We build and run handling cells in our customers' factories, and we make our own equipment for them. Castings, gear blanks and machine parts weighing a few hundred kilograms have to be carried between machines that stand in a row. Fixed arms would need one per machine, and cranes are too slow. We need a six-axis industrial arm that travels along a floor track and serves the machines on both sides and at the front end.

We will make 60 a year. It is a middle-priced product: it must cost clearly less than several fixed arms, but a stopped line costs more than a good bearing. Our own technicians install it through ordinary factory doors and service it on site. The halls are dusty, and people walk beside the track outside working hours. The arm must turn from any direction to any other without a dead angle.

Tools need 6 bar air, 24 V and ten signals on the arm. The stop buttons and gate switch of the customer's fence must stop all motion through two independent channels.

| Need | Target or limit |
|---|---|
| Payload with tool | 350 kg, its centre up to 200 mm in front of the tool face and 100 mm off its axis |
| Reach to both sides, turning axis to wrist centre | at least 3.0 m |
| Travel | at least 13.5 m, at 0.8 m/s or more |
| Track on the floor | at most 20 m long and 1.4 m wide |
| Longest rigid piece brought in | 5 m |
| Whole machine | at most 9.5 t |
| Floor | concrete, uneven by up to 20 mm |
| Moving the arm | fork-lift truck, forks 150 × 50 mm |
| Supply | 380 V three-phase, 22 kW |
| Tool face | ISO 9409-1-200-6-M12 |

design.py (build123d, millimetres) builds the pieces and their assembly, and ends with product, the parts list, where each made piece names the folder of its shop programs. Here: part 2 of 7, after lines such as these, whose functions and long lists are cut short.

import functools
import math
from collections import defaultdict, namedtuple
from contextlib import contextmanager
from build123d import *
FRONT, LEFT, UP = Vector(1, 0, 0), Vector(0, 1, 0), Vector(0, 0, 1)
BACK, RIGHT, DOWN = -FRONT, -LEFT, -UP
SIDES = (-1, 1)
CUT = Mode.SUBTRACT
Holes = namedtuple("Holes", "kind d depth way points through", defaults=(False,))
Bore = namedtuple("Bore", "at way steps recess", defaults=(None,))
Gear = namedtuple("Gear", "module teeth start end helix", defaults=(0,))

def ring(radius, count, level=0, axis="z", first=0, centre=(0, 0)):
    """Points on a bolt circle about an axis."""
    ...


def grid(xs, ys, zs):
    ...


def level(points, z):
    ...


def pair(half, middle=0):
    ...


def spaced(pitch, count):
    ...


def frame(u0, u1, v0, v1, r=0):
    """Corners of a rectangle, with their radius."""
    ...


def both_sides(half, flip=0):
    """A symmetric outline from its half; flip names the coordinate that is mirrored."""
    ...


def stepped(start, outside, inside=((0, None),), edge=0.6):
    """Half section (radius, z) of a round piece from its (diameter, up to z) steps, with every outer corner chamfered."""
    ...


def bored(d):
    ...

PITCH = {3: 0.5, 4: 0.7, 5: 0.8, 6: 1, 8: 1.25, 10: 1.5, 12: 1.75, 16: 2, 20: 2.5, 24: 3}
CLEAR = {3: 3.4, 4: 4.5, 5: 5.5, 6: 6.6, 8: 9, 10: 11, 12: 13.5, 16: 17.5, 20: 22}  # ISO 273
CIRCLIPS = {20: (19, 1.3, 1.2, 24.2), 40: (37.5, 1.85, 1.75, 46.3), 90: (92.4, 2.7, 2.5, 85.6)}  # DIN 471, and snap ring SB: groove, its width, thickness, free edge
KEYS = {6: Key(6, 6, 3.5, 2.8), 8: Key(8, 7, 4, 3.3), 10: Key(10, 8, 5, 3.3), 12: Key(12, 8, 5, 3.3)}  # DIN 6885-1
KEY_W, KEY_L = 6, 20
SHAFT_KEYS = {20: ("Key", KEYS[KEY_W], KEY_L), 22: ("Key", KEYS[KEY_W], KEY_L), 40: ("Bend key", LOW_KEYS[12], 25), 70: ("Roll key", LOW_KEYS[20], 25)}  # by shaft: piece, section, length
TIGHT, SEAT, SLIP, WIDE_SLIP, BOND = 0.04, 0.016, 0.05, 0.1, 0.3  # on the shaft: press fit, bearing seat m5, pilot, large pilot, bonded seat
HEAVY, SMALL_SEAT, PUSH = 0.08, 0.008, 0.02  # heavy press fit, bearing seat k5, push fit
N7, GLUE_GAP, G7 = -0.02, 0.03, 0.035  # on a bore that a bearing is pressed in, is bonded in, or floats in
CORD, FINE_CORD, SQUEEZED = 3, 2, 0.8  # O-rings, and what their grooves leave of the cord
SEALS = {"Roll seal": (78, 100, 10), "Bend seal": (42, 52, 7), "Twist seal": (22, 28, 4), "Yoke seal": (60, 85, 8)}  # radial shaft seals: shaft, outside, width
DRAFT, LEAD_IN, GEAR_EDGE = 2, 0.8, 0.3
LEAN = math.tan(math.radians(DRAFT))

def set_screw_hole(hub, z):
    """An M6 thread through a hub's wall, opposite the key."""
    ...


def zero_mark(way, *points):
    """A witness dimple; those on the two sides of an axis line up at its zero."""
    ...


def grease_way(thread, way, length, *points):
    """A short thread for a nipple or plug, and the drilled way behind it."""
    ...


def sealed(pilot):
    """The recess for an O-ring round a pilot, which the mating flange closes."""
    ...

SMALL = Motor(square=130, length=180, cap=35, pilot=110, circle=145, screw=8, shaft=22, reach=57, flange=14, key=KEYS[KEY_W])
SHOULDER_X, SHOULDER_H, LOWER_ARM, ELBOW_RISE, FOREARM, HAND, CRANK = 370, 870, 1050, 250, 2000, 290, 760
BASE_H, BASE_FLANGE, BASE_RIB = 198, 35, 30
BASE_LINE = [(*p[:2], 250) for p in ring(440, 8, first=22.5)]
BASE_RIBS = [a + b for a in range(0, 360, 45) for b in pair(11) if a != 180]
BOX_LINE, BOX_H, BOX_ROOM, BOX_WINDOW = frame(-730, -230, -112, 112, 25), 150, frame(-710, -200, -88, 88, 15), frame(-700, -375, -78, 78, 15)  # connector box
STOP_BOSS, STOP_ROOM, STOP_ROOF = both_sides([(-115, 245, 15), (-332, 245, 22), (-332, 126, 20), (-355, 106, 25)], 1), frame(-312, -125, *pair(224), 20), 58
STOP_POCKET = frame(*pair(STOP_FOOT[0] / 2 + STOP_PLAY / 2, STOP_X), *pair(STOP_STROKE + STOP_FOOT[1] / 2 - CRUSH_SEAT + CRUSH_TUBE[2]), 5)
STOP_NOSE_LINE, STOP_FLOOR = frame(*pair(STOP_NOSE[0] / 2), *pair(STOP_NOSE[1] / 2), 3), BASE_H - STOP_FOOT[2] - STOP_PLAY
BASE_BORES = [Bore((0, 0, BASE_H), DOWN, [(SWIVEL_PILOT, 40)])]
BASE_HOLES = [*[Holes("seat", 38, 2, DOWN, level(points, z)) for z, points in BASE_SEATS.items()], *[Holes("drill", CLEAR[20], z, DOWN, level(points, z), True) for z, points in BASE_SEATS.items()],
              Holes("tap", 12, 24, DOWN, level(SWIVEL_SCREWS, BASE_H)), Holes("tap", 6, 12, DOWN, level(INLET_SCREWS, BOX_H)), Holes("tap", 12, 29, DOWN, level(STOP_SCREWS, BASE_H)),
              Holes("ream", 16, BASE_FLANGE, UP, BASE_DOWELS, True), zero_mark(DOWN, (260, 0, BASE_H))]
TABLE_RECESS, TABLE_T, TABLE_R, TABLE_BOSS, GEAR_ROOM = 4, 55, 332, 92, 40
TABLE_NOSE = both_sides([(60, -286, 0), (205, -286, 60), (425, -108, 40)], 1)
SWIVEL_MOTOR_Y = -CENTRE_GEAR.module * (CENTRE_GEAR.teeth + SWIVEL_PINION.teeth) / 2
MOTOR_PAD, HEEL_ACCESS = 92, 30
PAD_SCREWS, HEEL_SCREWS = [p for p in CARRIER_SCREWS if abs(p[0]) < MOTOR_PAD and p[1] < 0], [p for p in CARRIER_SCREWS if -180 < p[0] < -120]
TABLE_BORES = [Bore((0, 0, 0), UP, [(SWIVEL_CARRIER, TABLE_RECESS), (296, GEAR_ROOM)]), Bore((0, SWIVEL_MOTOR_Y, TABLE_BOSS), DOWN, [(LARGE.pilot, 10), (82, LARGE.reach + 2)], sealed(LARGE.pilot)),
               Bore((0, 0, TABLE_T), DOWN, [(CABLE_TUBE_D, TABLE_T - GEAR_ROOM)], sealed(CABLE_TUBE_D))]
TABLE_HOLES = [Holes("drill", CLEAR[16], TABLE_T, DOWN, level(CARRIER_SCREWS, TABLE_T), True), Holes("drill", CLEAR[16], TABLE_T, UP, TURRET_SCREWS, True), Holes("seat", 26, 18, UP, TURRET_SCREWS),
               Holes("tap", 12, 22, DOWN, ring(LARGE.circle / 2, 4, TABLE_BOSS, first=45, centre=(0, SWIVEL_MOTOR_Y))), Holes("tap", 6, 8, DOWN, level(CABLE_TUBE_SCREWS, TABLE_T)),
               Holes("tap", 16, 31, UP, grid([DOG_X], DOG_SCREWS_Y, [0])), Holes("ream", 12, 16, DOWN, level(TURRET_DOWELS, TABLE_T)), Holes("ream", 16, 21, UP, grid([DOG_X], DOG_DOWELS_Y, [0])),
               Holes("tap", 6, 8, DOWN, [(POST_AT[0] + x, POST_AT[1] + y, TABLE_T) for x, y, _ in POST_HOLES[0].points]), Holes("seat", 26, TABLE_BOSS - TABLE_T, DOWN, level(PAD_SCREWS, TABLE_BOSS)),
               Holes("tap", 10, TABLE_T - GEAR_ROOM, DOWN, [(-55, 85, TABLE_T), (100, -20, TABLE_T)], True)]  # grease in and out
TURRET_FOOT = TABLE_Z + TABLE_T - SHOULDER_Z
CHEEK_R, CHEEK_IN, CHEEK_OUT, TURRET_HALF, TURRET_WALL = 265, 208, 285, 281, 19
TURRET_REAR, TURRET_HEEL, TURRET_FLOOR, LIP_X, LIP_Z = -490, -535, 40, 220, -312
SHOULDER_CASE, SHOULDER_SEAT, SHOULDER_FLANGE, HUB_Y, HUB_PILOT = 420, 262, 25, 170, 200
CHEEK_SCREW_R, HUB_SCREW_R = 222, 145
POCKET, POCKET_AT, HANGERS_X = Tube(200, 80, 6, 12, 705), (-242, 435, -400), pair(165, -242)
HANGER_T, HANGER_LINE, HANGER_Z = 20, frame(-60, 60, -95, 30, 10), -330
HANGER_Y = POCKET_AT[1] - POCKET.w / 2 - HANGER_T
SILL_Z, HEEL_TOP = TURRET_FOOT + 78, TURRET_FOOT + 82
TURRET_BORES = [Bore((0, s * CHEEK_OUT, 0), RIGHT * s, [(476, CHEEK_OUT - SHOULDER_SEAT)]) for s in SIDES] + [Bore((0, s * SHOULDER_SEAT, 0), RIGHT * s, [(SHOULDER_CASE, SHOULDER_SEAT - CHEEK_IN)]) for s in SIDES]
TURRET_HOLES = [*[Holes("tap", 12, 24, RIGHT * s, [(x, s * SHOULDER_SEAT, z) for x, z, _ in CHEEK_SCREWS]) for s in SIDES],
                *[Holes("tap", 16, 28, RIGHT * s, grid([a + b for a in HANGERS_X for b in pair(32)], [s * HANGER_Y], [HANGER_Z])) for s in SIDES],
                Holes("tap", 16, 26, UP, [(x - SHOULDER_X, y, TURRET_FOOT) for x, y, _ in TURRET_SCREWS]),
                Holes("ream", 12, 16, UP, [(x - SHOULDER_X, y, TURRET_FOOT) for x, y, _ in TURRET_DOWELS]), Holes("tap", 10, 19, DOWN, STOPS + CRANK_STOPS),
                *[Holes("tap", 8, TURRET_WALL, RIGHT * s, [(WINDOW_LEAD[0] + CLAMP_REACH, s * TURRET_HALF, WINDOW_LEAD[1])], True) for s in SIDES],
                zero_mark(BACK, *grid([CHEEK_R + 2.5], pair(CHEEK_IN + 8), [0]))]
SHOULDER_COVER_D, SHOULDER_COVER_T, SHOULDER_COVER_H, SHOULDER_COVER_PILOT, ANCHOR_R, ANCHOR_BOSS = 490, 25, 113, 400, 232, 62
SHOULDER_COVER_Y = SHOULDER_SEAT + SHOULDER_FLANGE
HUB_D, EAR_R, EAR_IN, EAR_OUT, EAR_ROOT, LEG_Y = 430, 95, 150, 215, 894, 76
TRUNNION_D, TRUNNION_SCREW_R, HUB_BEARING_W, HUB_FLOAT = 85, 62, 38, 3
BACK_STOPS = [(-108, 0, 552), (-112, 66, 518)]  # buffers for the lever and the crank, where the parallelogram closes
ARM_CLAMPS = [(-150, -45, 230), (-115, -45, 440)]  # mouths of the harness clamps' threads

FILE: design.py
LOWER_BORES = [Bore((0, -HUB_Y, 0), LEFT, [(HUB_PILOT, 10)]), Bore((0, LEG_Y, 0), RIGHT, [(125 + G7, HUB_BEARING_W + HUB_FLOAT), (112, 50)]), *[Bore((0, s * EAR_OUT, LOWER_ARM), RIGHT * s, [(TRUNNION_D, EAR_OUT - EAR_IN)]) for s in SIDES]]
LOWER_HOLES = [Holes("tap", 16, 27, LEFT, ring(HUB_SCREW_R, 18, -HUB_Y, "y")), *[Holes("tap", 12, 24, RIGHT * s, ring(TRUNNION_SCREW_R, 8, s * EAR_OUT, "y", centre=(0, LOWER_ARM))) for s in SIDES],
               Holes("ream", 12, 16, LEFT, [(0, -HUB_Y, HUB_SCREW_R)]), Holes("tap", 10, 28, FRONT, BACK_STOPS + [(x - 2, y, z) for x, y, z in ARM_CLAMPS], True),
               zero_mark(BACK, (HUB_D / 2, 8 - HUB_Y, 0))]
SCOOP_AT, SCOOP_R, SCOOP_LEAN = (229, 0, 550), 130, 16
# The parallelogram closes 65 degrees to either side: the lever goes into a slot in the arm's back, the crank into a hollow
LEVER_SLOT = both_sides([(56, 615, 30), (86, EAR_ROOT + 40, 0)])
CRANK_HOLLOW_AT, CRANK_HOLLOW_R, LOWER_WALL = (-215, 178, 320), 214, 17
HARNESS_PORT = (-25, 330)  # y and z of the hand hole in the back
HARNESS_NOTCH = frame(-95, 5, -90, 95, 25)

# ---- Crank, weights and link: rows of length, y from and to, depth from and to, corner radius
CRANK_ROWS = [(-1060, -69, 69, -56, 56, 16), (-900, -70, 70, -62, 62, 16), (-760, -70, 70, -64, 64, 16), (-620, -68, 74, -70, 68, 18), (-500, -36, 104, -86, 68, 20),
              (-380, 36, 142, -108, 69, 22), (-250, 86, 160, -132, 80, 20), (-90, 92, 160, -156, 130, 18)]
CRANK_ROOM = [(-660, -44, 46, -46, 44, 12), (-500, -10, 78, -64, 46, 12), (-380, 60, 118, -86, 47, 12), (-250, 104, 138, -108, 56, 10), (-100, 104, 126, -50, 50, 8)]
FORK_IN, FORK_OUT, EYE_HALF, EYE_R, CRANK_BOSS_Y = 40, 75, 33, 68, 84
WEIGHT_T, WEIGHT_RODS = 220, [(-978, -24), (-1056, 24)]
WEIGHT_LINE = [(-930, -82, 15), (-930, 130, 30), (-1010, 197, 30), (-1140, 197, 15), (-1140, 40, 30), (-1000, -82, 30)]
WEIGHT_HOLES = [Holes("drill", CLEAR[20], WEIGHT_T, DOWN, level(WEIGHT_RODS + [(-1105, 150), (-1010, 150)], WEIGHT_T), True)]  # the upper two take lifting bars
PIN_D, PIN_FLANGE_T, PIN_SCREW_R = 60, 12, 41
CRANK_BORES = [Bore((0, HUB_Y, 0), RIGHT, [(HUB_PILOT, 10)]), Bore((0, CRANK_BOSS_Y, 0), LEFT, [(70, HUB_Y - CRANK_BOSS_Y - 10)]), *[Bore((-CRANK, s * FORK_OUT, 0), RIGHT * s, [(PIN_D, FORK_OUT - FORK_IN)]) for s in SIDES]]
CRANK_HOLES = [Holes("tap", 16, 27, RIGHT, ring(HUB_SCREW_R, 18, HUB_Y, "y")), Holes("drill", CLEAR[20], 2 * FORK_OUT, RIGHT, [(x, FORK_OUT, z) for x, z in WEIGHT_RODS], True),
               Holes("tap", 6, 12, LEFT, ring(PIN_SCREW_R, 4, -FORK_OUT, "y", 45, (-CRANK, 0))), Holes("ream", 12, 16, RIGHT, [(0, HUB_Y, HUB_SCREW_R)]), zero_mark(BACK, (HUB_D / 2, HUB_Y - 8, 0))]
LINK_ROWS = [(30, -28, 28, -34, 34, 10), (200, -31, 31, -30, 30, 12), (330, -36, 36, -34, 34, 14), (560, -38, 38, -38, 38, 14), (760, -42, 42, -36, 36, 14), (880, -66, 66, -36, 36, 14), (1040, -69, 69, -52, 52, 14)]
LINK_BORES = [*[Bore((0, s * EYE_HALF, 0), RIGHT * s, [(80 - HEAVY, 16), (72, EYE_HALF)]) for s in SIDES], *[Bore((0, s * FORK_OUT, LOWER_ARM), RIGHT * s, [(PIN_D, FORK_OUT - FORK_IN)]) for s in SIDES]]
LINK_HOLES = [Holes("tap", 6, 12, LEFT, ring(PIN_SCREW_R, 4, -FORK_OUT, "y", 45, (0, LOWER_ARM))), *grease_way(6, UP, EYE_R - 35, (0, 0, -EYE_R))]
CONE_Y, SEAL_RING_T = 37, 0.3  # back faces of the link's bearings, and the sealing rings clamped on them
PIN_NOSE_D, PIN_NOSE_Y = 40, 59  # the pin's nose stands in the collar, so that both cheeks of the fork carry it
LINK_PIN = stepped(-PIN_NOSE_Y, [(PIN_NOSE_D - PUSH, 3 - CONE_Y), (50 + SEAT, CONE_Y + SEAL_RING_T), (PIN_D - PUSH, FORK_OUT), (96, FORK_OUT + PIN_FLANGE_T)], edge=1)
LINK_PIN_HOLES = [Holes("tap", 16, 34, UP, [(0, 0, -PIN_NOSE_Y)]), Holes("drill", CLEAR[6], PIN_FLANGE_T, DOWN, ring(PIN_SCREW_R, 4, FORK_OUT + PIN_FLANGE_T, first=45), True)]
LINK_COLLAR = stepped(CONE_Y - 2, [(50 - WIDE_SLIP, CONE_Y + SEAL_RING_T), (PIN_D - PUSH, FORK_OUT + 1), (96, FORK_OUT + PIN_FLANGE_T)], [(PIN_NOSE_D, PIN_NOSE_Y), (CLEAR[16], FORK_OUT - 5), (28, None)], 1)
HUB_PIN = stepped(-9 - HUB_BEARING_W, [(70 + SEAT, -8), (82, 0), (70 + HEAVY, 60)], edge=1)

# ---- Balancers, z up from the top pivot
CAN_Y, CAN_D, CAN_WALL, CAN_TOP, CAN_BOTTOM = 381, 254, 6, -110, -720
ROD_EYE_Z = ANCHOR_R - LOWER_ARM
CAN_HEAD = stepped(-25, [(CAN_D - 2 * CAN_WALL - 0.6, -17), (CAN_D, 0)], edge=2)
CAN_HEAD_HOLES = [Holes("tap", 12, 25, DOWN, grid([0], pair(70), [0]), True)]  # vents, and threads for the jack screws that hold the springs while a can is changed
CAN_RING_H, CAN_CAP_T, CAN_MOUTH, CAN_SCREWS = 30, 18, 222, ring(118, 12)
CAN_L = CAN_TOP - 17 - CAN_BOTTOM - CAN_CAP_T - CAN_RING_H
CAN_RING = stepped(0, [(CAN_D, CAN_RING_H), (CAN_D - 2 * CAN_WALL - 0.6, CAN_RING_H + 6)], bored(CAN_MOUTH), 1)
CAN_RING_HOLES = [Holes("tap", 8, 20, UP, CAN_SCREWS)]
SPRING_STEP, SPRING_PILOTS, CAP_HUB, GUIDE_SEAT = 8, (173, 122), 45, 68  # cap and plate centre both springs
CAN_CAP = stepped(0, [(CAN_D, CAN_CAP_T), (CAN_MOUTH - 0.1, 25), (SPRING_PILOTS[0], 25 + SPRING_STEP), (SPRING_PILOTS[1], CAP_HUB)], bored(GUIDE_SEAT), 1)
CAN_CAP_HOLES = [Holes("drill", CLEAR[8], CAN_CAP_T, UP, CAN_SCREWS, True)]
ROD_D, ROD_THREAD, ROD_PITCH, ROD_RELIEF, ROD_RUNOUT = 45, 35, 1.5, 32.5, 5
GUIDE_L, ROD_BUSH, WIPER = 220, (50, 40), (55, 7)  # two lined bushes, 170 apart, keep can and rod in line
ROD_GUIDE = stepped(0, [(GUIDE_SEAT + HEAVY, CAP_HUB), (74, GUIDE_L)], [WIPER, (ROD_BUSH[0] + N7, WIPER[1] + ROD_BUSH[1]), (ROD_D + 2, GUIDE_L - ROD_BUSH[1]), (ROD_BUSH[0] + N7, None)])
LUG_T, LUG_LINE = 40, [(-74, CAN_TOP), (74, CAN_TOP), (60, 62, 58), (-60, 62, 58)]
LUG_BORES, LUG_CLIP_Z = [Bore((0, 0, LUG_T), DOWN, [(90, 32), (80, LUG_T)])], 31
PEG_D, PEG_L, PEGS_Z, PEG_TURN = 20, 34, (-238, -619), 58
SPRING_Z, SPRING_FITTED, SPRING_FREE = CAN_BOTTOM + 25, 525, 595
OUTER_SPRING, INNER_SPRING = (216, 20, 7.5), (155, 15, 11)  # outside, wire, active coils
PLATE_Z = SPRING_Z + SPRING_FITTED
INNER_FITTED, INNER_FREE, PLATE_HALF = SPRING_FITTED - 2 * SPRING_STEP, SPRING_FREE - 2 * SPRING_STEP, 20
SPRING_SEATS = {"Outer spring": 0, "Inner spring": SPRING_STEP}
SPRING_PLATE = stepped(-PLATE_HALF, [(SPRING_PILOTS[1], -SPRING_STEP), (SPRING_PILOTS[0], 0), (218, PLATE_HALF)], bored(ROD_THREAD), 1)
ROD_END_H = 85
ROD_L = PLATE_Z - PLATE_HALF - ROD_EYE_Z - ROD_END_H
ROD = stepped(-36, [(ROD_THREAD, ROD_RUNOUT), (ROD_D - SLIP, ROD_L), (ROD_THREAD, ROD_L + 40)], edge=1.5)
LUG_Y, LUG_R = 145, 105  # the elbow's lugs
CAN_BEARING_Y = CAN_Y + LUG_T / 2 - 32
TRUNNION = stepped(LUG_Y - 31 - EAR_OUT, [(70 + SEAT, LUG_Y + SEAL_RING_T - EAR_OUT), (TRUNNION_D - SLIP, 0), (150, 20), (96, 128), (58, CAN_BEARING_Y - EAR_OUT), (50 + SEAT, CAN_BEARING_Y + 22.5 - EAR_OUT)], edge=1)
TRUNNION_HOLES = [Holes("drill", CLEAR[12], 20, DOWN, ring(TRUNNION_SCREW_R, 8, 20), True), Holes("tap", 12, 24, DOWN, [(0, 0, CAN_BEARING_Y + 22.5 - EAR_OUT)])]
ANCHOR_COLLAR = CAN_Y - 14 - SHOULDER_COVER_Y - ANCHOR_BOSS
ANCHOR_PIN = stepped(-40, [(50 + TIGHT, 0), (62, ANCHOR_COLLAR - 5), (47, ANCHOR_COLLAR), (40 + SEAT, ANCHOR_COLLAR + 27.5)], edge=1)
ANCHOR_PIN_HOLES = [Holes("drill", CLEAR[12], ANCHOR_COLLAR + 67.5, DOWN, [(0, 0, ANCHOR_COLLAR + 27.5)], True)]
KEEPER_D, KEEPER_T = 58, 6
KEEPER_HOLES = [Holes("drill", CLEAR[12], KEEPER_T, UP, [(0, 0, 0)], True)]

# ---- Elbow housing, about the elbow axis: rows of x, z from and to, y from and to, corner radius
ELBOW_ROWS = [(-200, 70, 400, -136, 136, 70), (-100, 14, 402, -140, 140, 70), (0, -10, 398, -141, 141, 72), (110, 22, 392, -139, 139, 92), (200, 84, 386, -135, 135, 118),
              (300, 114, 381, -131, 131, 126), (450, 122, 378, -127, 127, 125), (775, 124, 376, -125, 125, 124)]
ELBOW_ROOM = [(-190, 130, 372, -118, 118, 60), (-100, 80, 384, -122, 122, 56), (0, 78, 381, -123, 123, 58), (110, 82, 375, -121, 121, 78), (200, 108, 369, -118, 118, 102),
              (300, 132, 364, -114, 114, 109), (450, 139, 361, -110, 110, 108), (790, 146, 354, -103, 103, 102)]
LEVER_ROWS = [(-745, -48, 48, -28, 28, 10), (-620, -56, 56, -31, 31, 12), (-480, -64, 70, -42, 42, 14), (-300, -72, 100, -58, 58, 18), (-160, -70, 140, -70, 70, 20), (-70, -56, 150, -76, 76, 20)]
LEVER_ROOM = [(-670, -32, 32, -10, 10, 6), (-480, -43, 47, -22, 22, 10), (-300, -48, 68, -35, 35, 12), (-220, -45, 82, -39, 39, 14), (-160, -42, 70, -42, 42, 16), (-60, -36, 38, -44, 44, 18)]
LUG_SIDE, ARCH_X = [(-LUG_R - 8, -LUG_R - 4, 70), (LUG_R, -LUG_R - 4, LUG_R - 4), (LUG_R + 12, 190, 60), (-195, 190, 30), (-195, 66, 60)], -78  # behind the arch the lugs join round the lever's root
LUG_POCKET, LUG_POCKET_Y = [(-165, 135), (-165, 62, 20), (-122, -14, 10), (-102, -14, 10), (-102, 56), (-80, 78), (-80, 135)], (70, 108)  # cores out the lever's root
LEVER_REST = frame(-CRANK - 90, -CRANK - 60, *pair(50), 12)  # leaves a flat to stand on under the mill
DUCT_X, DUCT_Z = -340, 8  # the wrist cables leave the lever here
DUCT_W, DUCT_H, DUCT_LANES, DUCT_LEADS = 80, 48, [x - 5 for x in spaced(15, 4)], {-1: ("J4", "tool"), 1: ("J6", "J5")}
ARCH_Z, ELBOW_CLAMP_X = 42, -60  # the bundle's clamp hangs from the arch's roof
LUG_BOTTOM = -LUG_R - 0.5
ELBOW_PAD, ELBOW_BOSSES = frame(200, 480, *pair(24, ELBOW_RISE), 12), [(70, 163), (70, 210)]
TOOL_BLOCK_AT, TOOL_BLOCK_L, TOOL_BLOCK_T, TOOL_PORTS = (-206, -212, 240), 104, 36, (12, -12)  # air and signals for the tool
TOOL_BLOCK_HOLES = [Holes("drill", CLEAR[6], TOOL_BLOCK_T, DOWN, grid([0], pair(43), [TOOL_BLOCK_T]), True)]
ELBOW_GREASE = grease_way(6, UP, -LUG_BOTTOM - 48, *grid([0], pair(LUG_Y - 35.5), [LUG_BOTTOM])) + grease_way(6, FRONT, 25, (LEVER_REST[1][0], 0, 0))
CASE_REAR, CASE_FRONT, BULKHEAD = -280, -120, -220
CASE_LINE = both_sides([(150, 112, 25), (212, 165, 25), (212, 315, 25), (95, 420, 25)])
CASE_ROOM = both_sides([(70, 140, 30), (192, 200, 20), (192, 300, 20), (70, 372, 30)])
SPLICE_X, SPLICE_D, SPLICE_T, SPLICE_PILOT, SPLICE_SCREW_R = 790, 304, 28, 220, 140
CASE_SCREWS, CASE_DOWELS = both_sides([(45, 126), (135, 138), (168, 336), (60, 398)]), both_sides([(115, 370)])
RETAINER_D, RETAINER_T, RETAINER_SUNK, RETAINER_SCREW_R = 144, 3, 2, 64  # holds the roll shaft's bearing in the bulkhead
RETAINER_HOLES = [Holes("drill", CLEAR[5], RETAINER_T, DOWN, ring(RETAINER_SCREW_R, 6, RETAINER_T), True), Holes("drill", 102, RETAINER_T, UP, [(0, 0, 0)], True)]
ROLL_COLLAR, *ROLL_SEAL = SEALS["Roll seal"]
BULKHEAD_SEAL, BULKHEAD_BOSS = 24, (132, 38)  # the shaft seal beyond the bearing: its depth, and its boss
ELBOW_BORES = [*[Bore((0, s * LUG_Y, 0), RIGHT * s, [(110 - HEAVY, 31), (98, 40)]) for s in SIDES], *[Bore((-CRANK, s * EYE_HALF, 0), RIGHT * s, [(80 - HEAVY, 16), (72, EYE_HALF)]) for s in SIDES],
               Bore((SPLICE_X, 0, ELBOW_RISE), BACK, [(SPLICE_PILOT, 10)]), Bore((BULKHEAD, 0, ELBOW_RISE), FRONT, [(110, RETAINER_SUNK + 20), (ROLL_SEAL[0], BULKHEAD_SEAL + ROLL_SEAL[1])], (RETAINER_D + 4, RETAINER_SUNK))]
ELBOW_HOLES = [Holes("tap", 10, 23, BACK, ring(SPLICE_SCREW_R, 16, SPLICE_X, "x", 11.25, (0, ELBOW_RISE))), Holes("tap", 10, 24, FRONT, [(CASE_REAR, y, z) for y, z in CASE_SCREWS]),
               Holes("ream", 12, 16, FRONT, [(CASE_REAR, y, z) for y, z in CASE_DOWELS]), Holes("tap", 5, 12, FRONT, ring(RETAINER_SCREW_R, 6, BULKHEAD + RETAINER_SUNK, "x", centre=(0, ELBOW_RISE))),
               Holes("ream", 12, 16, BACK, [(SPLICE_X, SPLICE_SCREW_R, ELBOW_RISE)]), Holes("tap", 6, 16, LEFT, [tuple(Vector(TOOL_BLOCK_AT) + UP * z) for _, z, _ in TOOL_BLOCK_HOLES[0].points]),
               Holes("tap", 10, 26, UP, [(ELBOW_CLAMP_X, 0, ARCH_Z)], True), *ELBOW_GREASE]
# Motor plate and hood, z rearward from the gear case
WRIST_WHEEL, ROLL_PINION, BEND_PINION = Gear(2.5, 81, 0, 20), Gear(2.5, 31, 0, 24), Gear(2.5, 31, 0, 26)
MOTORS_Y = spaced(WRIST_WHEEL.module * (WRIST_WHEEL.teeth + ROLL_PINION.teeth) / 2, 3)
MOTOR_PLATE_T, SPACER_H, SPACER_SPIGOT = 25, 60, 10
MOTOR_PLATE_LINE = both_sides([(150, 112, 25), (212, 165, 25), (212, 285, 12), (264, 285, 8), (264, 312, 12), (95, 464, 25)])
HOOD_LINE, HOOD_ROOM, HOOD_L, HOOD_WALL = both_sides([(266, 92, 16), (266, 314, 25), (96, 467, 25)]), both_sides([(238, 60), (238, 298, 15), (85, 434, 15)]), 315, 28
HOOD_SCREWS, HOOD_DOWELS = both_sides([(232, 324), (140, 406), (55, 450)]), both_sides([(184, 363)])
MOTOR_PLATE_BORES = [Bore((y, ELBOW_RISE, MOTOR_PLATE_T), DOWN, [(SMALL.pilot, MOTOR_PLATE_T)], sealed(SMALL.pilot)) for y in MOTORS_Y]
MOTOR_PLATE_HOLES = [Holes("drill", CLEAR[10], MOTOR_PLATE_T, DOWN, level(CASE_SCREWS, MOTOR_PLATE_T), True), Holes("drill", CLEAR[12], MOTOR_PLATE_T, DOWN, level(HOOD_SCREWS, MOTOR_PLATE_T), True),
                     Holes("tap", 8, 18, DOWN, [p for y in MOTORS_Y for p in ring(SMALL.circle / 2, 4, MOTOR_PLATE_T, first=45, centre=(y, ELBOW_RISE))]),
                     Holes("ream", 12, MOTOR_PLATE_T, DOWN, level(CASE_DOWELS, MOTOR_PLATE_T), True), Holes("ream", 12, MOTOR_PLATE_T, DOWN, level(HOOD_DOWELS, MOTOR_PLATE_T), True),
                     Holes("tap", 10, MOTOR_PLATE_T, DOWN, grid([0], [155, 360], [MOTOR_PLATE_T]), True)]  # grease in and out
HOOD_HOLES = [Holes("tap", 12, 24, UP, level(HOOD_SCREWS, 0)), Holes("ream", 12, 16, UP, level(HOOD_DOWELS, 0)),
              Holes("tap", 12, 36, RIGHT, [(0, 464, 196)], True)]  # for a lifting eye, over the centre of mass
SPACER_BORES = [Bore((0, 0, SPACER_H), DOWN, [(SMALL.pilot, 6), (60, SPACER_H + SPACER_SPIGOT)], sealed(SMALL.pilot))]
SPACER_HOLES = [Holes("drill", CLEAR[8], SPACER_H, DOWN, ring(SMALL.circle / 2, 4, SPACER_H, first=45), True)]

# ---- Forearm, z forward from the splice
ROLL_X = -340  # the roll reducer's seat, from the wrist centre
FOREARM_L, ROLL_PILOT, ROLL_D, ROLL_SCREWS = FOREARM + ROLL_X - SPLICE_X, 232, 284, ring(130, 16, first=11.25)
FOREARM_SKIN = [(SPLICE_D / 2, 0), (SPLICE_D / 2, 24), (130, 24), (130, 32), (124, 44, 10), (126, 400), (134, FOREARM_L - 110, 200), (143, FOREARM_L - 50, 100), (143, FOREARM_L)]
FOREARM_ROOM = [(110, FOREARM_L), (110, FOREARM_L - 50, 30), (121, FOREARM_L - 110, 100), (113, 400), (111, 70, 30), (98, 24, 20), (98, -8)]
SEAL_WALL_Z, SEAL_WALL_T = FOREARM_L - 39, 14  # closes the roll reducer's grease room
SEAL_WALL = stepped(0, [(ROLL_PILOT - WIDE_SLIP, SEAL_WALL_T)], [(ROLL_COLLAR + 8, SEAL_WALL_T - ROLL_SEAL[1]), (ROLL_SEAL[0], None)])
FOREARM_PAD = frame(*pair(34), 130, 540, 12)
FOREARM_HOLES = [Holes("drill", CLEAR[10], 24, UP, ring(SPLICE_SCREW_R, 16, first=11.25), True), Holes("tap", 10, 24, DOWN, level(ROLL_SCREWS, FOREARM_L)),
                 Holes("ream", 12, 24, UP, [(SPLICE_SCREW_R, 0, 0)], True),
                 *[Holes("tap", 10, 28, BACK * s, [(s * FOREARM_SKIN[-1][0], 0, FOREARM_L - 18.5)], True) for s in SIDES]]  # grease in and out
FOREARM_BORES = [Bore((0, 0, FOREARM_L), DOWN, [(ROLL_PILOT, FOREARM_L - SEAL_WALL_Z)])]

# ---- Concentric wrist shafts, x from the elbow axis
ROLL_REAR, BEND_REAR, TWIST_REAR = BULKHEAD - 26, BULKHEAD - 59, CASE_REAR - MOTOR_PLATE_T - 1
ROLL_FRONT, BEND_FRONT, TWIST_FRONT = FOREARM + ROLL_X + 34, FOREARM - 47, FOREARM - 19
ROLL_SEAT, BEND_SEAT, CROSS_D = 70, 40, 20
NEEDLE, LARGE_NEEDLE = (28, 16), (55, 20)  # sealed needle bearings on the twist shaft and the bend tube: outside, width
(BEND_D, *BEND_SEAL), (_, *TWIST_SEAL) = SEALS["Bend seal"], SEALS["Twist seal"]  # one at each end of the roll shaft and of the bend shaft keeps the grease out of the tubes
BEND_SEAL_Z, TWIST_SEAL_Z = 11, 1
ROLL_STUB = stepped(0, [(ROLL_SEAT + SEAT, 48), (ROLL_COLLAR - PUSH, 70), (62 - SLIP, 110)], [(BEND_SEAL[0], BEND_SEAL_Z + BEND_SEAL[1]), (48, None)])
ROLL_TUBE = (70, 4, ROLL_FRONT - ROLL_REAR - 140)  # diameter, wall, length
REAR_STUB_L, FRONT_STUB_L, REAR_NOSE, FRONT_NOSE, BEND_HUB = 65, 85, 5, 6, 29  # a nose stands out of its gear and carries a circlip
BEND_TUBE = (42.4, 4, BEND_FRONT - BEND_REAR - REAR_STUB_L - FRONT_STUB_L)
BEND_BORE, RACEWAY = BEND_TUBE[0] - 2 * BEND_TUBE[1], pair(50, BEND_TUBE[2] / 2)
RACEWAY_D, RELIEVED_D = BEND_D - 0.005, 41.6  # ground to h5 from the raceway forward, and smaller where the tube only passes through the needles
BEND_SKIN = [(RELIEVED_D / 2, 0), (RELIEVED_D / 2, RACEWAY[0] - 3), (RACEWAY_D / 2, RACEWAY[0]), (RACEWAY_D / 2, BEND_TUBE[2])]
BEND_REAR_STUB = stepped(0, [(BEND_SEAT + SEAT, REAR_NOSE + BEND_HUB + 7), (BEND_D - PUSH, REAR_STUB_L), (BEND_BORE - SLIP, REAR_STUB_L + 35)], [(TWIST_SEAL[0], TWIST_SEAL_Z + TWIST_SEAL[1]), (25, None)], 0.4)
BEND_FRONT_STUB = stepped(0, [(BEND_SEAT + SEAT, 60), (46, FRONT_STUB_L), (BEND_BORE - SLIP, FRONT_STUB_L + 35)], [(NEEDLE[0] + N7, NEEDLE[1] + TWIST_SEAL[1]), (25, None)])
REAR_CLIP_Z, FRONT_CLIP_Z = (nose - CIRCLIPS[BEND_SEAT][1] for nose in (REAR_NOSE, FRONT_NOSE))
ROLL_STEADY = stepped(0, [(ROLL_TUBE[0] - 2 * ROLL_TUBE[1] - BOND, 30)], [(LARGE_NEEDLE[0] + N7, LARGE_NEEDLE[1]), (BEND_D + 2, None)], 1)  # its bearing keeps the bend shaft from whirling
TWIST_D, TWIST_L, TWIST_EDGE = SMALL.shaft, TWIST_FRONT - TWIST_REAR, 0.5
STEADY = stepped(0, [(BEND_BORE - BOND, 25)], [(NEEDLE[0] + N7, NEEDLE[1]), (TWIST_D + 1, None)])  # set in retaining compound on a mandrel
THRUST_T, END_PLAY, COUPLING_L = 3.5, 0.4, 73  # the twist shaft lies between two needle thrust bearings on the bend shaft's ends
COUPLING = stepped(0, [(40, COUPLING_L)], bored(TWIST_D + SLIP))  # slides on the motor's shaft as the forearm warms
COUPLING_HOLES = set_screw_hole(40, COUPLING_L - 13)
KEY_AT, WHEEL_KEY_AT, BEVEL_KEY_AT = 13, 14.5, 24.5  # middle of a key from the end of its shaft
TWIST_KEYS = [KEY_AT, TWIST_L - KEY_AT]
ROLL_WHEEL_BLANK = stepped(0, [(207.5, WRIST_WHEEL.end), (86, BULKHEAD + RETAINER_SUNK - ROLL_REAR)], bored(ROLL_SEAT + SEAT - HEAVY), GEAR_EDGE)
BEND_WHEEL_BLANK = stepped(0, [(207.5, WRIST_WHEEL.end), (60, 24), (44, BEND_HUB)], bored(BEND_SEAT + SEAT - TIGHT), GEAR_EDGE)  # shrunk on, like the bevel pinion
ROLL_PINION_BLANK = stepped(0, [(82.5, ROLL_PINION.end), (42, 76)], bored(SMALL.shaft + SEAT + PUSH), GEAR_EDGE)
BEND_PINION_BLANK = stepped(0, [(82.5, BEND_PINION.end), (42, 49)], bored(SMALL.shaft + SEAT + PUSH), GEAR_EDGE)
ROLL_PINION_HOLES, BEND_PINION_HOLES = set_screw_hole(42, 50), set_screw_hole(42, 37)

# ---- Wrist, about its centre
WRIST_REAR, WRIST_FLANGE_D, WRIST_FLANGE_T, NECK_D, DRUM_D, DRUM_HALF = -262, 270, 18, 124, 196, 75
WRIST_SCREW_R, DRUM_SCREW_R, DRUM_BORE, WRIST_PILOT, NECK_BEARING_X = 103, 82, 130, 90, -107
CARTRIDGE_D, CARTRIDGE_SHOULDER, MITRE_BACK, MITRE_FRONT = 60, 96, 44, 19
YOKE_SEAL_W = SEALS["Yoke seal"][2]
YOKE_BEARING_DEPTH = YOKE_SEAL_W + 14  # the bearing lies behind the seal, in the grease
WRIST_BORES = [Bore((WRIST_REAR, 0, 0), FRONT, [(WRIST_PILOT, 8), (70, 140), (68, NECK_BEARING_X + 21 - WRIST_REAR), (62, 184)], sealed(WRIST_PILOT)), Bore((0, -DRUM_HALF, 0), LEFT, [(DRUM_BORE, 26)]),
               Bore((0, DRUM_HALF, 0), RIGHT, [(85 + GLUE_GAP, YOKE_BEARING_DEPTH), (78, 30)])]
WRIST_HOLES = [Holes("drill", CLEAR[10], WRIST_FLANGE_T, FRONT, ring(WRIST_SCREW_R, 16, WRIST_REAR, "x", 11.25), True), Holes("tap", 10, 19, LEFT, ring(DRUM_SCREW_R, 12, -DRUM_HALF, "y", 15)),
               Holes("ream", 12, WRIST_FLANGE_T, FRONT, [(WRIST_REAR, WRIST_SCREW_R, 0)], True), zero_mark(DOWN, (0, DRUM_HALF - 7, DRUM_D / 2 - 1.5)),
               Holes("tap", 10, 32, DOWN, [(0, 15, DRUM_D / 2)], True)]  # grease out
NECK_SLEEVE = stepped(0, [(67.8, NECK_BEARING_X - WRIST_REAR - 6)], bored(60))
BEVEL_MODULE, BEVEL_TEETH, MITRE_MODULE, MITRE_TEETH = 3, (25, 40), 2.5, 20
SIDE_GEAR, IDLER = Gear(2, 22, 9, 24), Gear(2, 51, 0, 15)  # 7.9 m/s at full speed
CROSS_X = SIDE_GEAR.module * (SIDE_GEAR.teeth + IDLER.teeth)
SIDE_GEAR_BLANK = stepped(0, [(34, SIDE_GEAR.start), (48, SIDE_GEAR.end)], bored(CROSS_D + SMALL_SEAT - SEAT), GEAR_EDGE)  # a light press fit, between a shim and a circlip
SIDE_GEAR_Y, GEAR_FLOOR, CARTRIDGE_T, CARTRIDGE_SCREW_R, SHIM_T = 126, 128, 3, 40, 0.5
CROSS_BEARING_Y, CROSS_CLIP_Y, CROSS_NOSE = SIDE_GEAR_Y - SHIM_T - 12, SIDE_GEAR_Y + SIDE_GEAR.end, 3
CARTRIDGE = stepped(MITRE_BACK, [(CARTRIDGE_D - PUSH, CARTRIDGE_SHOULDER + 1), (66 - PUSH, GEAR_FLOOR), (92, GEAR_FLOOR + CARTRIDGE_T)], [(42 + N7, MITRE_BACK + 12), (36, CROSS_BEARING_Y), (42 + N7, None)])
CARTRIDGE_HOLES = [Holes("drill", CLEAR[4], CARTRIDGE_T, DOWN, ring(CARTRIDGE_SCREW_R, 4, GEAR_FLOOR + CARTRIDGE_T, first=45), True)]
CARTRIDGE_RING, CARTRIDGE_RING_Y = 62, 108  # an O-ring seals the cartridge in the yoke
CARTRIDGE_GROOVE = frame(33 - SQUEEZED * FINE_CORD, 34, *pair(2.65 / 2, CARTRIDGE_RING_Y))
IDLER_Y, IDLER_LIP, IDLER_PIN_D = SIDE_GEAR_Y + SIDE_GEAR.start, 2, 16

IDLER_TOP, IDLER_WASHER_T = IDLER_Y + IDLER_LIP + 12, 1.25
IDLER_BLANK = stepped(0, [(106, IDLER.end)], [(37, IDLER_LIP), (42 + N7, None)], GEAR_EDGE)
IDLER_PIN = stepped(GEAR_FLOOR - 30, [(IDLER_PIN_D + TIGHT, GEAR_FLOOR), (26, IDLER_Y + IDLER_LIP), (CROSS_D + SMALL_SEAT, IDLER_TOP - 0.3)])
IDLER_PIN_HOLES = [Holes("tap", 5, 13, DOWN, [(0, 0, IDLER_TOP - 0.3)])]
MITRE_HUB = 32
MITRE_HOLES = [Holes("tap", 5, 6.5, FRONT, [(-MITRE_HUB / 2, 0, MITRE_BACK - 9)], True)]
CROSS_SHAFT = stepped(MITRE_FRONT, [(CROSS_D + SMALL_SEAT, CROSS_CLIP_Y + CROSS_NOSE)])
CROSS_KEYS = [MITRE_FRONT + KEY_AT, CROSS_CLIP_Y - KEY_AT]
YOKE_IN, YOKE_RING_Y, YOKE_RING_D, YOKE_ARM_Y, YOKE_ARM_R, YOKE_FACE, YOKE_FACE_D = 80, -105, 300, 154, 98, 190, 240
BEND_PILOT, BEND_SCREW_R, TWIST_PILOT, TWIST_SCREW_R, GEAR_POCKET_D = 224, 134, 150, 104, 156
SIDE_COVER_T, GREASE_ROOM = 6, (54, 72)  # the room beside the mitres, diameter and depth
SIDE_SCREWS = [p[:2] for p in ring(87, 6, first=30) if p[0] < 1] + [p[:2] for p in ring(87, 6, first=30, centre=(CROSS_X, 0)) if p[0] > CROSS_X - 1]
YOKE_BORES = [Bore((0, YOKE_RING_Y, 0), LEFT, [(BEND_PILOT, -YOKE_RING_Y - YOKE_IN)]), Bore((YOKE_FACE, 0, 0), BACK, [(TWIST_PILOT, 6), (76, YOKE_FACE - CROSS_X + 31)], sealed(TWIST_PILOT)),
              *[Bore((x, GEAR_FLOOR, 0), RIGHT, [(66, GEAR_FLOOR - CARTRIDGE_SHOULDER), (CARTRIDGE_D, GEAR_FLOOR - end)]) for x, end in ((0, YOKE_IN), (CROSS_X, 20))]]
BEND_SCREWS = ring(BEND_SCREW_R, 12, YOKE_RING_Y, "y", -15)
YOKE_GREASE = [holes for s in SIDES for holes in grease_way(10, DOWN * s, YOKE_FACE_D / 2 - 37, (YOKE_FACE - 13, 0, s * YOKE_FACE_D / 2))]  # in and out, for the last mitres and the flange reducer
YOKE_HOLES = [*[Holes("tap", 10, -YOKE_RING_Y - YOKE_IN, LEFT, points, open_end) for points, open_end in ((BEND_SCREWS[:2], False), (BEND_SCREWS[2:], True))],
              Holes("tap", 12, 24, BACK, ring(TWIST_SCREW_R, 8, YOKE_FACE, "x", 22.5)),
              Holes("tap", 6, 13, RIGHT, [(x, YOKE_ARM_Y, z) for x, z in SIDE_SCREWS]),
              Holes("tap", 4, 10, RIGHT, [p for x in (0, CROSS_X) for p in ring(CARTRIDGE_SCREW_R, 4, GEAR_FLOOR, "y", 45, (x, 0))]),
              Holes("ream", IDLER_PIN_D, 32, RIGHT, [(CROSS_X / 2, GEAR_FLOOR, 0)]), zero_mark(DOWN, (0, YOKE_IN + 7, YOKE_ARM_R)), *YOKE_GREASE]
SIDE_COVER_HOLES = [Holes("drill", CLEAR[6], SIDE_COVER_T, DOWN, level(SIDE_SCREWS, SIDE_COVER_T), True),
                    Holes("tap", 6, SIDE_COVER_T, DOWN, grid([CROSS_X / 2], pair(60), [SIDE_COVER_T]), True)]  # grease in and out
ROLL_CASE_H, BEND_CASE_H, TWIST_CASE_H = 75, 45, 72
WRIST_CAP = [(r, z + 7.5 * (r == 0 and z < 28)) for r, z in stepped(-8, [(BEND_PILOT - SLIP, 0), (244, 28)], [(186, 3), (32 + GLUE_GAP, 12), (25, 13), (0, None)], 1)]  # the bore ends in the drill's point
CAP_SEAT, CAP_RING, CAP_SCREWS = BEND_CASE_H - 8, 194, ring(106, 12)
WRIST_CAP_HOLES = [Holes("tap", 10, 12, DOWN, [(0, 0, 28)], True), Holes("drill", CLEAR[5], 36, DOWN, level(CAP_SCREWS, 28), True)]  # grease filler, screws
TOOL_D, TOOL_T, TOOL_PILOT, TOOL_SCREWS, TOOL_DOWEL = 250, 25, 100, ring(76, 9, first=10), ring(76, 1, first=270)
TOOL_FLANGE = stepped(0, [(TOOL_D, TOOL_T)], [(TOOL_PILOT, TOOL_T - 8), (125, None)], 1)  # ISO 9409-1-200-6-M12
TOOL_HOLES = [Holes("drill", CLEAR[12], TOOL_T, DOWN, level(TOOL_SCREWS, TOOL_T), True), Holes("seat", 20, 13, DOWN, level(TOOL_SCREWS, TOOL_T)),
              Holes("tap", 12, TOOL_T, DOWN, ring(100, 6, TOOL_T), True), Holes("ream", 12, TOOL_T, DOWN, level([(0, 100), *TOOL_DOWEL], TOOL_T), True), zero_mark(RIGHT, (0, TOOL_D / 2, 6))]


# ---- Features that many pieces share

def aim(at=(0, 0, 0), way=UP, across=None):
    """A place whose z points the given way."""
    return Plane(at, across or (LEFT if abs(way.X) > 0.9 else FRONT), way).location


def square_to(axis, at):
    """The sketch plane square to an axis: (y, z) on x, (x, z) on y, (x, y) on z."""
    return {"x": Plane.YZ.offset(at), "y": Plane.XZ.offset(-at), "z": Plane.XY.offset(at)}[axis]


def outline(corners):
    """A face from its corners (u, v) or (u, v, radius)."""
    points, arcs = [Vector(*p[:2]) for p in corners], []
    for a, b, c, corner in zip(points[-1:] + points, points, points[1:] + points[:1], corners):
        r = corner[2] if len(corner) > 2 else 0
        back, on = (a - b).normalized(), (c - b).normalized()
        half = math.radians(back.get_angle(on)) / 2
        arcs.append([b + back * (r / math.tan(half)), b + (back + on).normalized() * (r / math.sin(half) - r), b + on * (r / math.tan(half))] if r else [b])
    edges = []
    for arc, following in zip(arcs, arcs[1:] + arcs[:1]):
        edges += [Edge.make_three_point_arc(*arc)] if len(arc) > 1 else []
        edges += [Edge.make_line(arc[-1], following[0])] if (arc[-1] - following[0]).length > 1e-6 else []
    return Face(Wire(edges))


def disc(d, at=(0, 0)):
    return Face(Wire.make_circle(d / 2, Plane((*at, 0))))


def pad(sketch, axis, start, end, mode=Mode.ADD, taper=0):
    """Extrudes a face, or a list of corners, along an axis."""
    face = square_to(axis, start) * (sketch if isinstance(sketch, Face) else outline(sketch))
    way = {"x": FRONT, "y": LEFT, "z": UP}[axis] * math.copysign(1, end - start)
    extrude(face if face.normal_at().dot(way) > 0 else -face, abs(end - start), taper=taper, mode=mode)


def turn(section, place=Location(), mode=Mode.ADD):
    """Revolves a half section (radius, z) about the z of a place."""
    revolve(place * (Plane.XZ * outline(section)), Axis.Z.located(place), mode=mode)


def drilled_depth(holes):
    """Depth of the full drill diameter: a blind thread has chip room under it."""
    return holes.depth + (0 if holes.through or holes.kind != "tap" else 3 * PITCH[holes.d])


def drill_size(holes):
    return {"tap": round(holes.d - PITCH.get(holes.d, 0) + 0.01, 1), "ream": holes.d - 0.3}.get(holes.kind, holes.d)


def drill(table):
    """Cuts a table of holes."""
    tools = []
    for holes in table:
        r, core, bottom = holes.d / 2, drill_size(holes) / 2, drilled_depth(holes)
        section = [(0, 0), (r, 0), (r, holes.depth)]
        if holes.through or holes.kind == "seat":
            section += [(0, holes.depth)]
        else:
            section += [(core, holes.depth)] * (core < r) + [(core, bottom)] * (bottom > holes.depth) + [(0, bottom + core / math.tan(math.radians(59)))]
        tool = Solid.revolve(Plane.XZ * outline(section), 360, Axis.Z)
        tools += [aim(p, holes.way) * tool for p in holes.points]
    add(tools, mode=CUT)


def bore(table):
    """Cuts a table of stepped bores, each with a lead-in at its mouth."""
    tools = []
    for at, way, steps, recess in table:
        sunk = recess[1] if recess else 0
        r, starts = steps[0][0] / 2, [sunk + LEAD_IN] + [depth for _, depth in steps]
        rim = [(recess[0] / 2, z) for z in (0, sunk)] if recess else []
        walls = [(d / 2, z) for k, (d, _) in enumerate(steps) for z in starts[k:k + 2]]
        tools.append(aim(at, way) * Solid.revolve(Plane.XZ * outline([(0, 0), *rim, (r + LEAD_IN, sunk), *walls, (0, starts[-1])]), 360, Axis.Z))
    add(tools, mode=CUT)


def fold(sheet):
    """Extrudes bent sheet; the inside radius is one thickness."""
    points, face, back = [Vector(*p) for p in sheet.line], [], []
    ways = [(b - a).normalized() for a, b in zip(points, points[1:])]
    for p, before, after in zip(points, ways[:1] + ways, ways + ways[-1:]):
        bend = before.cross(after).Z
        q = p + UP.cross(before + after) * (sheet.t / (1 + before.dot(after)))
        radii = (0, 0) if abs(bend) < 1e-9 else (2 * sheet.t, sheet.t) if bend > 0 else (sheet.t, 2 * sheet.t)
        face.append((p.X, p.Y, radii[0]))
        back.append((q.X, q.Y, radii[1]))
    pad(face + back[::-1], "x", 0, sheet.length)


def box_tube(tube):
    pad(frame(*pair(tube.w / 2), *pair(tube.h / 2), tube.r), "x", *pair(tube.length / 2))
    pad(frame(*pair(tube.w / 2 - tube.wall), *pair(tube.h / 2 - tube.wall), tube.r - tube.wall), "x", *pair(tube.length / 2), CUT)


def sculpt(rows, axes, mode=Mode.ADD, count=16):
    """Lofts a casting through its rows. axes names the length, the width in the parting, and the pull; the flanks lean in by the draft."""
    rates = [[(v - u) / (b[0] - a[0]) for u, v in zip(a, b)] for a, b in zip(rows, rows[1:])]
    slopes = [rates[0], *([2 * p * q / (p + q) if p * q > 0 else 0 for p, q in zip(a, b)] for a, b in zip(rates, rates[1:])), rates[-1]]
    sections = []
    for i in range(count):
        s = rows[0][0] + (rows[-1][0] - rows[0][0]) * i / (count - 1)
        k = max(j for j in range(len(rates)) if rows[j][0] <= s)
        h = rows[k + 1][0] - rows[k][0]
        t = (s - rows[k][0]) / h
        _, a0, a1, b0, b1, r = [(1 + 2 * t) * (1 - t) ** 2 * a + t * (1 - t) ** 2 * h * p + t * t * (3 - 2 * t) * b + t * t * (t - 1) * h * q
                                for a, b, p, q in zip(rows[k], rows[k + 1], slopes[k], slopes[k + 1])]
        corners = [(a1, 0, 0), (a1 - LEAN * b1, b1, r), (a0 + LEAN * b1, b1, r), (a0, 0, 0), (a0 - LEAN * b0, b0, r), (a1 + LEAN * b0, b0, r)]
        sections.append(square_to(axes[0], s) * outline(corners if axes[1] < axes[2] else [(b, a, r) for a, b, r in corners]))
    loft(sections, mode=mode)


def keyway(d, start, end, key=KEYS[KEY_W]):
    """A hub's keyway toward +x."""
    pad(frame(0, d / 2 + key.hub, *pair(key.w / 2)), "z", start, end, CUT)


def key_outline(z, w, length):
    return frame(*pair(w / 2), *pair(length / 2, z), KEY_W / 2)


def keyseat(d, z):
    _, key, length = SHAFT_KEYS[d]
    pad(key_outline(z, key.w, length), "x", d / 2 - key.shaft, d, CUT)


def fitted_key(d, z, key, length):
    """The key that comes in the shaft of a bought unit."""
    pad(key_outline(z, key.w, length), "x", 0, d / 2 + key.h - key.shaft)


def circlip_groove(d, z):
    """The groove for a circlip on a shaft or in a bore of this diameter, from z upward."""
    floor, width, _, edge = CIRCLIPS[d]
    turn(frame(*sorted((floor / 2, edge / 2)), z, z + width), mode=CUT)


def polar(r, a):
    return Vector(r * math.cos(a), r * math.sin(a))


def half_tooth(r, pitch_r, thickness, pressure):
    """Half the angle that an involute tooth spans at radius r."""
    at = math.acos(min(1, pitch_r * math.cos(pressure) / r))
    return thickness / (2 * pitch_r) + math.tan(pressure) - pressure - math.tan(at) + at


def backlash(gear):
    """How much the teeth are thinned: two ground spur gears share the play of their mesh, the helical pinion gives all of it."""
    return (0.06 if gear.helix else 0.04) * gear.module


def toothed(blank, gear):
    """A gear's hub and web, and its rim of involute teeth; a tooth lies on +x at the gear's start."""
    slant = math.radians(gear.helix)
    pitch_r, pressure = gear.module * gear.teeth / (2 * math.cos(slant)), math.atan(math.tan(math.radians(20)) / math.cos(slant))
    root, tip, step = pitch_r - 1.25 * gear.module, pitch_r + gear.module, 2 * math.pi / gear.teeth
    foot = max(pitch_r * math.cos(pressure), root + 0.42 * gear.module)
    flank = [(r, half_tooth(r, pitch_r, pitch_r * step / 2 - backlash(gear), pressure)) for r in (foot + (tip - foot) * (k / 5) ** 1.5 for k in range(6))]
    rising, falling, half = [polar(r, -a) for r, a in flank], [polar(r, a) for r, a in flank[::-1]], flank[0][1]
    round_root = [(foot, half), (root + 0.13 * gear.module, half + (0.13 + 0.4 / gear.teeth) * gear.module / root), (root, half + 0.45 * gear.module / root)]
    down, up = [polar(r, a) for r, a in round_root], [polar(r, step - a) for r, a in round_root[::-1]]
    tooth = [Edge.make_spline(rising), Edge.make_three_point_arc(rising[-1], (tip, 0), falling[0]), Edge.make_spline(falling),
             Edge.make_three_point_arc(*down), Edge.make_line(down[-1], up[0]), Edge.make_three_point_arc(*up)]
    teeth = Pos(0, 0, gear.start) * Face(Wire([Rot(0, 0, 360 * k / gear.teeth) * edge for k in range(gear.teeth) for edge in tooth]))
    width, twist = gear.end - gear.start, math.degrees(math.tan(slant) / pitch_r)
    if twist:
        add(Solid.extrude_linear_with_rotation(teeth, (0, 0, gear.start), UP * width, twist * width))
    else:
        extrude(teeth, width, UP)
    pad(disc(2 * root - 6), "z", gear.start, gear.end, CUT)
    turn([(min(r, root - 2), z) for r, z in blank])


# ---- The arm's castings: each is its skin, less the room that its cores leave, less what is machined

@functools.cache
def base_skin():
    with BuildPart() as rib:
        loft([square_to("z", z) * outline(frame(240, reach, *pair(half), 9)) for z, reach, half in [(BASE_FLANGE - 2, 398, BASE_RIB / 2 + 5), (BASE_H - 10, 284, BASE_RIB / 2 - 2)]])
    with BuildPart() as skin:
        pad(BASE_LINE, "z", 0, BASE_FLANGE, taper=DRAFT)
        fillet(skin.edges().group_by(Axis.Z)[-1], 5)
        turn([(0, 10), (340, 10), (276, BASE_H, 6), (0, BASE_H)])
        with Locations(*[Rot(0, 0, a) for a in BASE_RIBS]):
            add(rib.part)
        loft([square_to("z", z) * outline(frame(240, reach, *pair(half), 9)) for z, reach, half in [(BASE_FLANGE - 2, 362, 62), (BASE_H - 14, 283, 50)]])  # rating plate's pad
        pad(BOX_LINE, "z", 0, BOX_H, taper=DRAFT)
        pad(STOP_BOSS, "z", 10, BASE_H, taper=1.5)
        for x, y, z in BASE_HOLES[1].points:
            pad(frame(x - 28, x + 60, *sorted((y / 2, y + math.copysign(28, y))), 22), "z", 10, z, taper=1.5)
    return skin.part


@functools.cache
def base_room():
    with BuildPart() as room:
        turn([(0, -10), (316, -10), (312, 30, 20), (266, BASE_H - 40, 15), (0, BASE_H - 40)])
        pad(BOX_ROOM, "z", -10, BOX_H - 22, taper=DRAFT)
        pad(STOP_ROOM, "z", -10, BASE_H - STOP_ROOF, taper=DRAFT)
        pad(BOX_WINDOW, "z", BOX_H - 30, BOX_H + 10)
    return room.part


def make_base():
    with BuildPart() as base:
        add(base_skin())
        add(base_room(), mode=CUT)
        pad(STOP_POCKET, "z", STOP_FLOOR, BASE_H, CUT)
        bore(BASE_BORES)
        drill(BASE_HOLES)
    return base.part


@functools.cache
def table_skin():
    with BuildPart() as skin:
        pad(disc(2 * TABLE_R), "z", TABLE_T, 0, taper=6)
        pad(TABLE_NOSE, "z", TABLE_T, 0, taper=20)
        pad(frame(*pair(MOTOR_PAD), *pair(89, SWIVEL_MOTOR_Y), 14), "z", TABLE_T, TABLE_BOSS, taper=DRAFT)
    return skin.part


def make_table():
    with BuildPart() as table:
        add(table_skin())
        bore(TABLE_BORES)
        drill(TABLE_HOLES)
    return table.part


def chin_facet(side, inset=0):
    """The slanted corner between the turret's front and its flank."""
    a, b, c = Vector(58, side * 108, TURRET_FOOT), Vector(-160, side * TURRET_HALF, TURRET_FOOT), Vector(LIP_X - 8, side * 175, LIP_Z)
    normal = (b - a).cross(c - a).normalized() * side
    return Plane(a - normal * inset, z_dir=normal)


@functools.cache
def turret_skin():
    side_view = [(TURRET_REAR, TURRET_FOOT - 40), (58 - 35, TURRET_FOOT - 40), (LIP_X + 6, LIP_Z + 6, 120), (CHEEK_R + 8, -60, 300), (CHEEK_R + 8, CHEEK_R + 8, CHEEK_R + 7),
                 (-CHEEK_R - 8, CHEEK_R + 8, CHEEK_R + 7), (-CHEEK_R - 8, -40, 30), (TURRET_REAR, -75, 45)]
    with BuildPart() as skin:
        pad(side_view, "y", 0, TURRET_HALF, taper=1.5)
        split(bisect_by=chin_facet(1), keep=Keep.BOTTOM)
        flank, facet = skin.faces().sort_by(Axis.Y)[-1], skin.faces().filter_by(chin_facet(1))[0]
        fillet(list({*flank.edges(), *facet.edges()}), 14)
        pad([(TURRET_HEEL, TURRET_FOOT - 40), (TURRET_REAR + 40, TURRET_FOOT - 40), (TURRET_REAR + 40, HEEL_TOP), (TURRET_REAR - 27, HEEL_TOP), (TURRET_HEEL, TURRET_FOOT + 48, 18)], "y", 0, TURRET_HALF - 16, taper=1.5)
        pad(disc(2 * CHEEK_R - 30), "y", TURRET_HALF - 2, CHEEK_OUT, taper=10)
        for x in HANGERS_X:
            pad(frame(*pair(60, x), *pair(32, HANGER_Z), 14), "y", TURRET_HALF - 2, HANGER_Y, taper=5)
        split(bisect_by=Plane.XY.offset(TURRET_FOOT))
        mirror(about=Plane.XZ)
    return skin.part


@functools.cache
def turret_room():
    inside, rear, floor = TURRET_HALF - TURRET_WALL, TURRET_REAR + 24, TURRET_FOOT + TURRET_FLOOR
    with BuildPart() as room:
        pad([(rear, floor, 12), (62, floor, 12), (162, LIP_Z - 32, 8), (95, LIP_Z - 32), (95, 0), (rear, 0)], "y", *pair(inside))  # tub and hollow chin
        for s in SIDES:
            split(bisect_by=chin_facet(s, 24), keep=Keep.BOTTOM)
            pad(disc(2 * CHEEK_R - 10), "y", s * CHEEK_IN, s * CHEEK_OUT, CUT)
            pad([(-50, floor), (200, floor), (200, 0), (-130, 0), (-130, -230)], "y", s * (CHEEK_IN + 30), s * CHEEK_OUT, CUT)
        pad(frame(*pair(CHEEK_IN), LIP_Z, 400, 70), "x", -CHEEK_R - 30, 320)
        pad(frame(*pair(125), SILL_Z, 100, 40), "x", TURRET_REAR - 34, rear + 20)  # the crank's way
        pad(frame(*pair(42), -432, -388, 16), "x", 40, 200)
        pad(frame(-440, -325, -275, -115, 40), "y", *pair(CHEEK_OUT + 10))
        pad(frame(rear, -262, *pair(inside), 12), "z", TURRET_FOOT - 10, floor + 14)
        pad(frame(-300, -165, *pair(180), 60), "z", TURRET_FOOT - 10, floor + 14)
        for x, y, _ in HEEL_SCREWS:
            pad(disc(HEEL_ACCESS, (x - SHOULDER_X, y)), "z", TURRET_FOOT - 10, HEEL_TOP + 5)  # ways for the J1 carrier's rear screws
    return room.part


def make_turret():
    with BuildPart() as turret:
        add(turret_skin())
        add(turret_room(), mode=CUT)
        bore(TURRET_BORES)
        drill(TURRET_HOLES)
    return turret.part


@functools.cache
def shoulder_cover_skin():
    r = SHOULDER_COVER_D / 2
    with BuildPart() as skin:
        turn([(0, 0), (r, 0), (r - 1, SHOULDER_COVER_T, 4), (196, SHOULDER_COVER_T, 8), (176, 56, 12), (0, 56)])
        pad(frame(*pair(94), *pair(94), 22), "z", 50, SHOULDER_COVER_H, taper=3)
        fillet(skin.edges().filter_by_position(Axis.Z, 55.9, 56.1).filter_by(lambda e: e.length < 400), 10)
        pad(disc(90, (0, ANCHOR_R)), "z", 0, ANCHOR_BOSS, taper=DRAFT)
    return skin.part


@functools.cache
def shoulder_cover_room():
    with BuildPart() as room:
        turn([(0, -10), (186, -10), (166, 36, 8), (72, 36, 12), (66, SHOULDER_COVER_H - 34, 6), (0, SHOULDER_COVER_H - 34)])
    return room.part
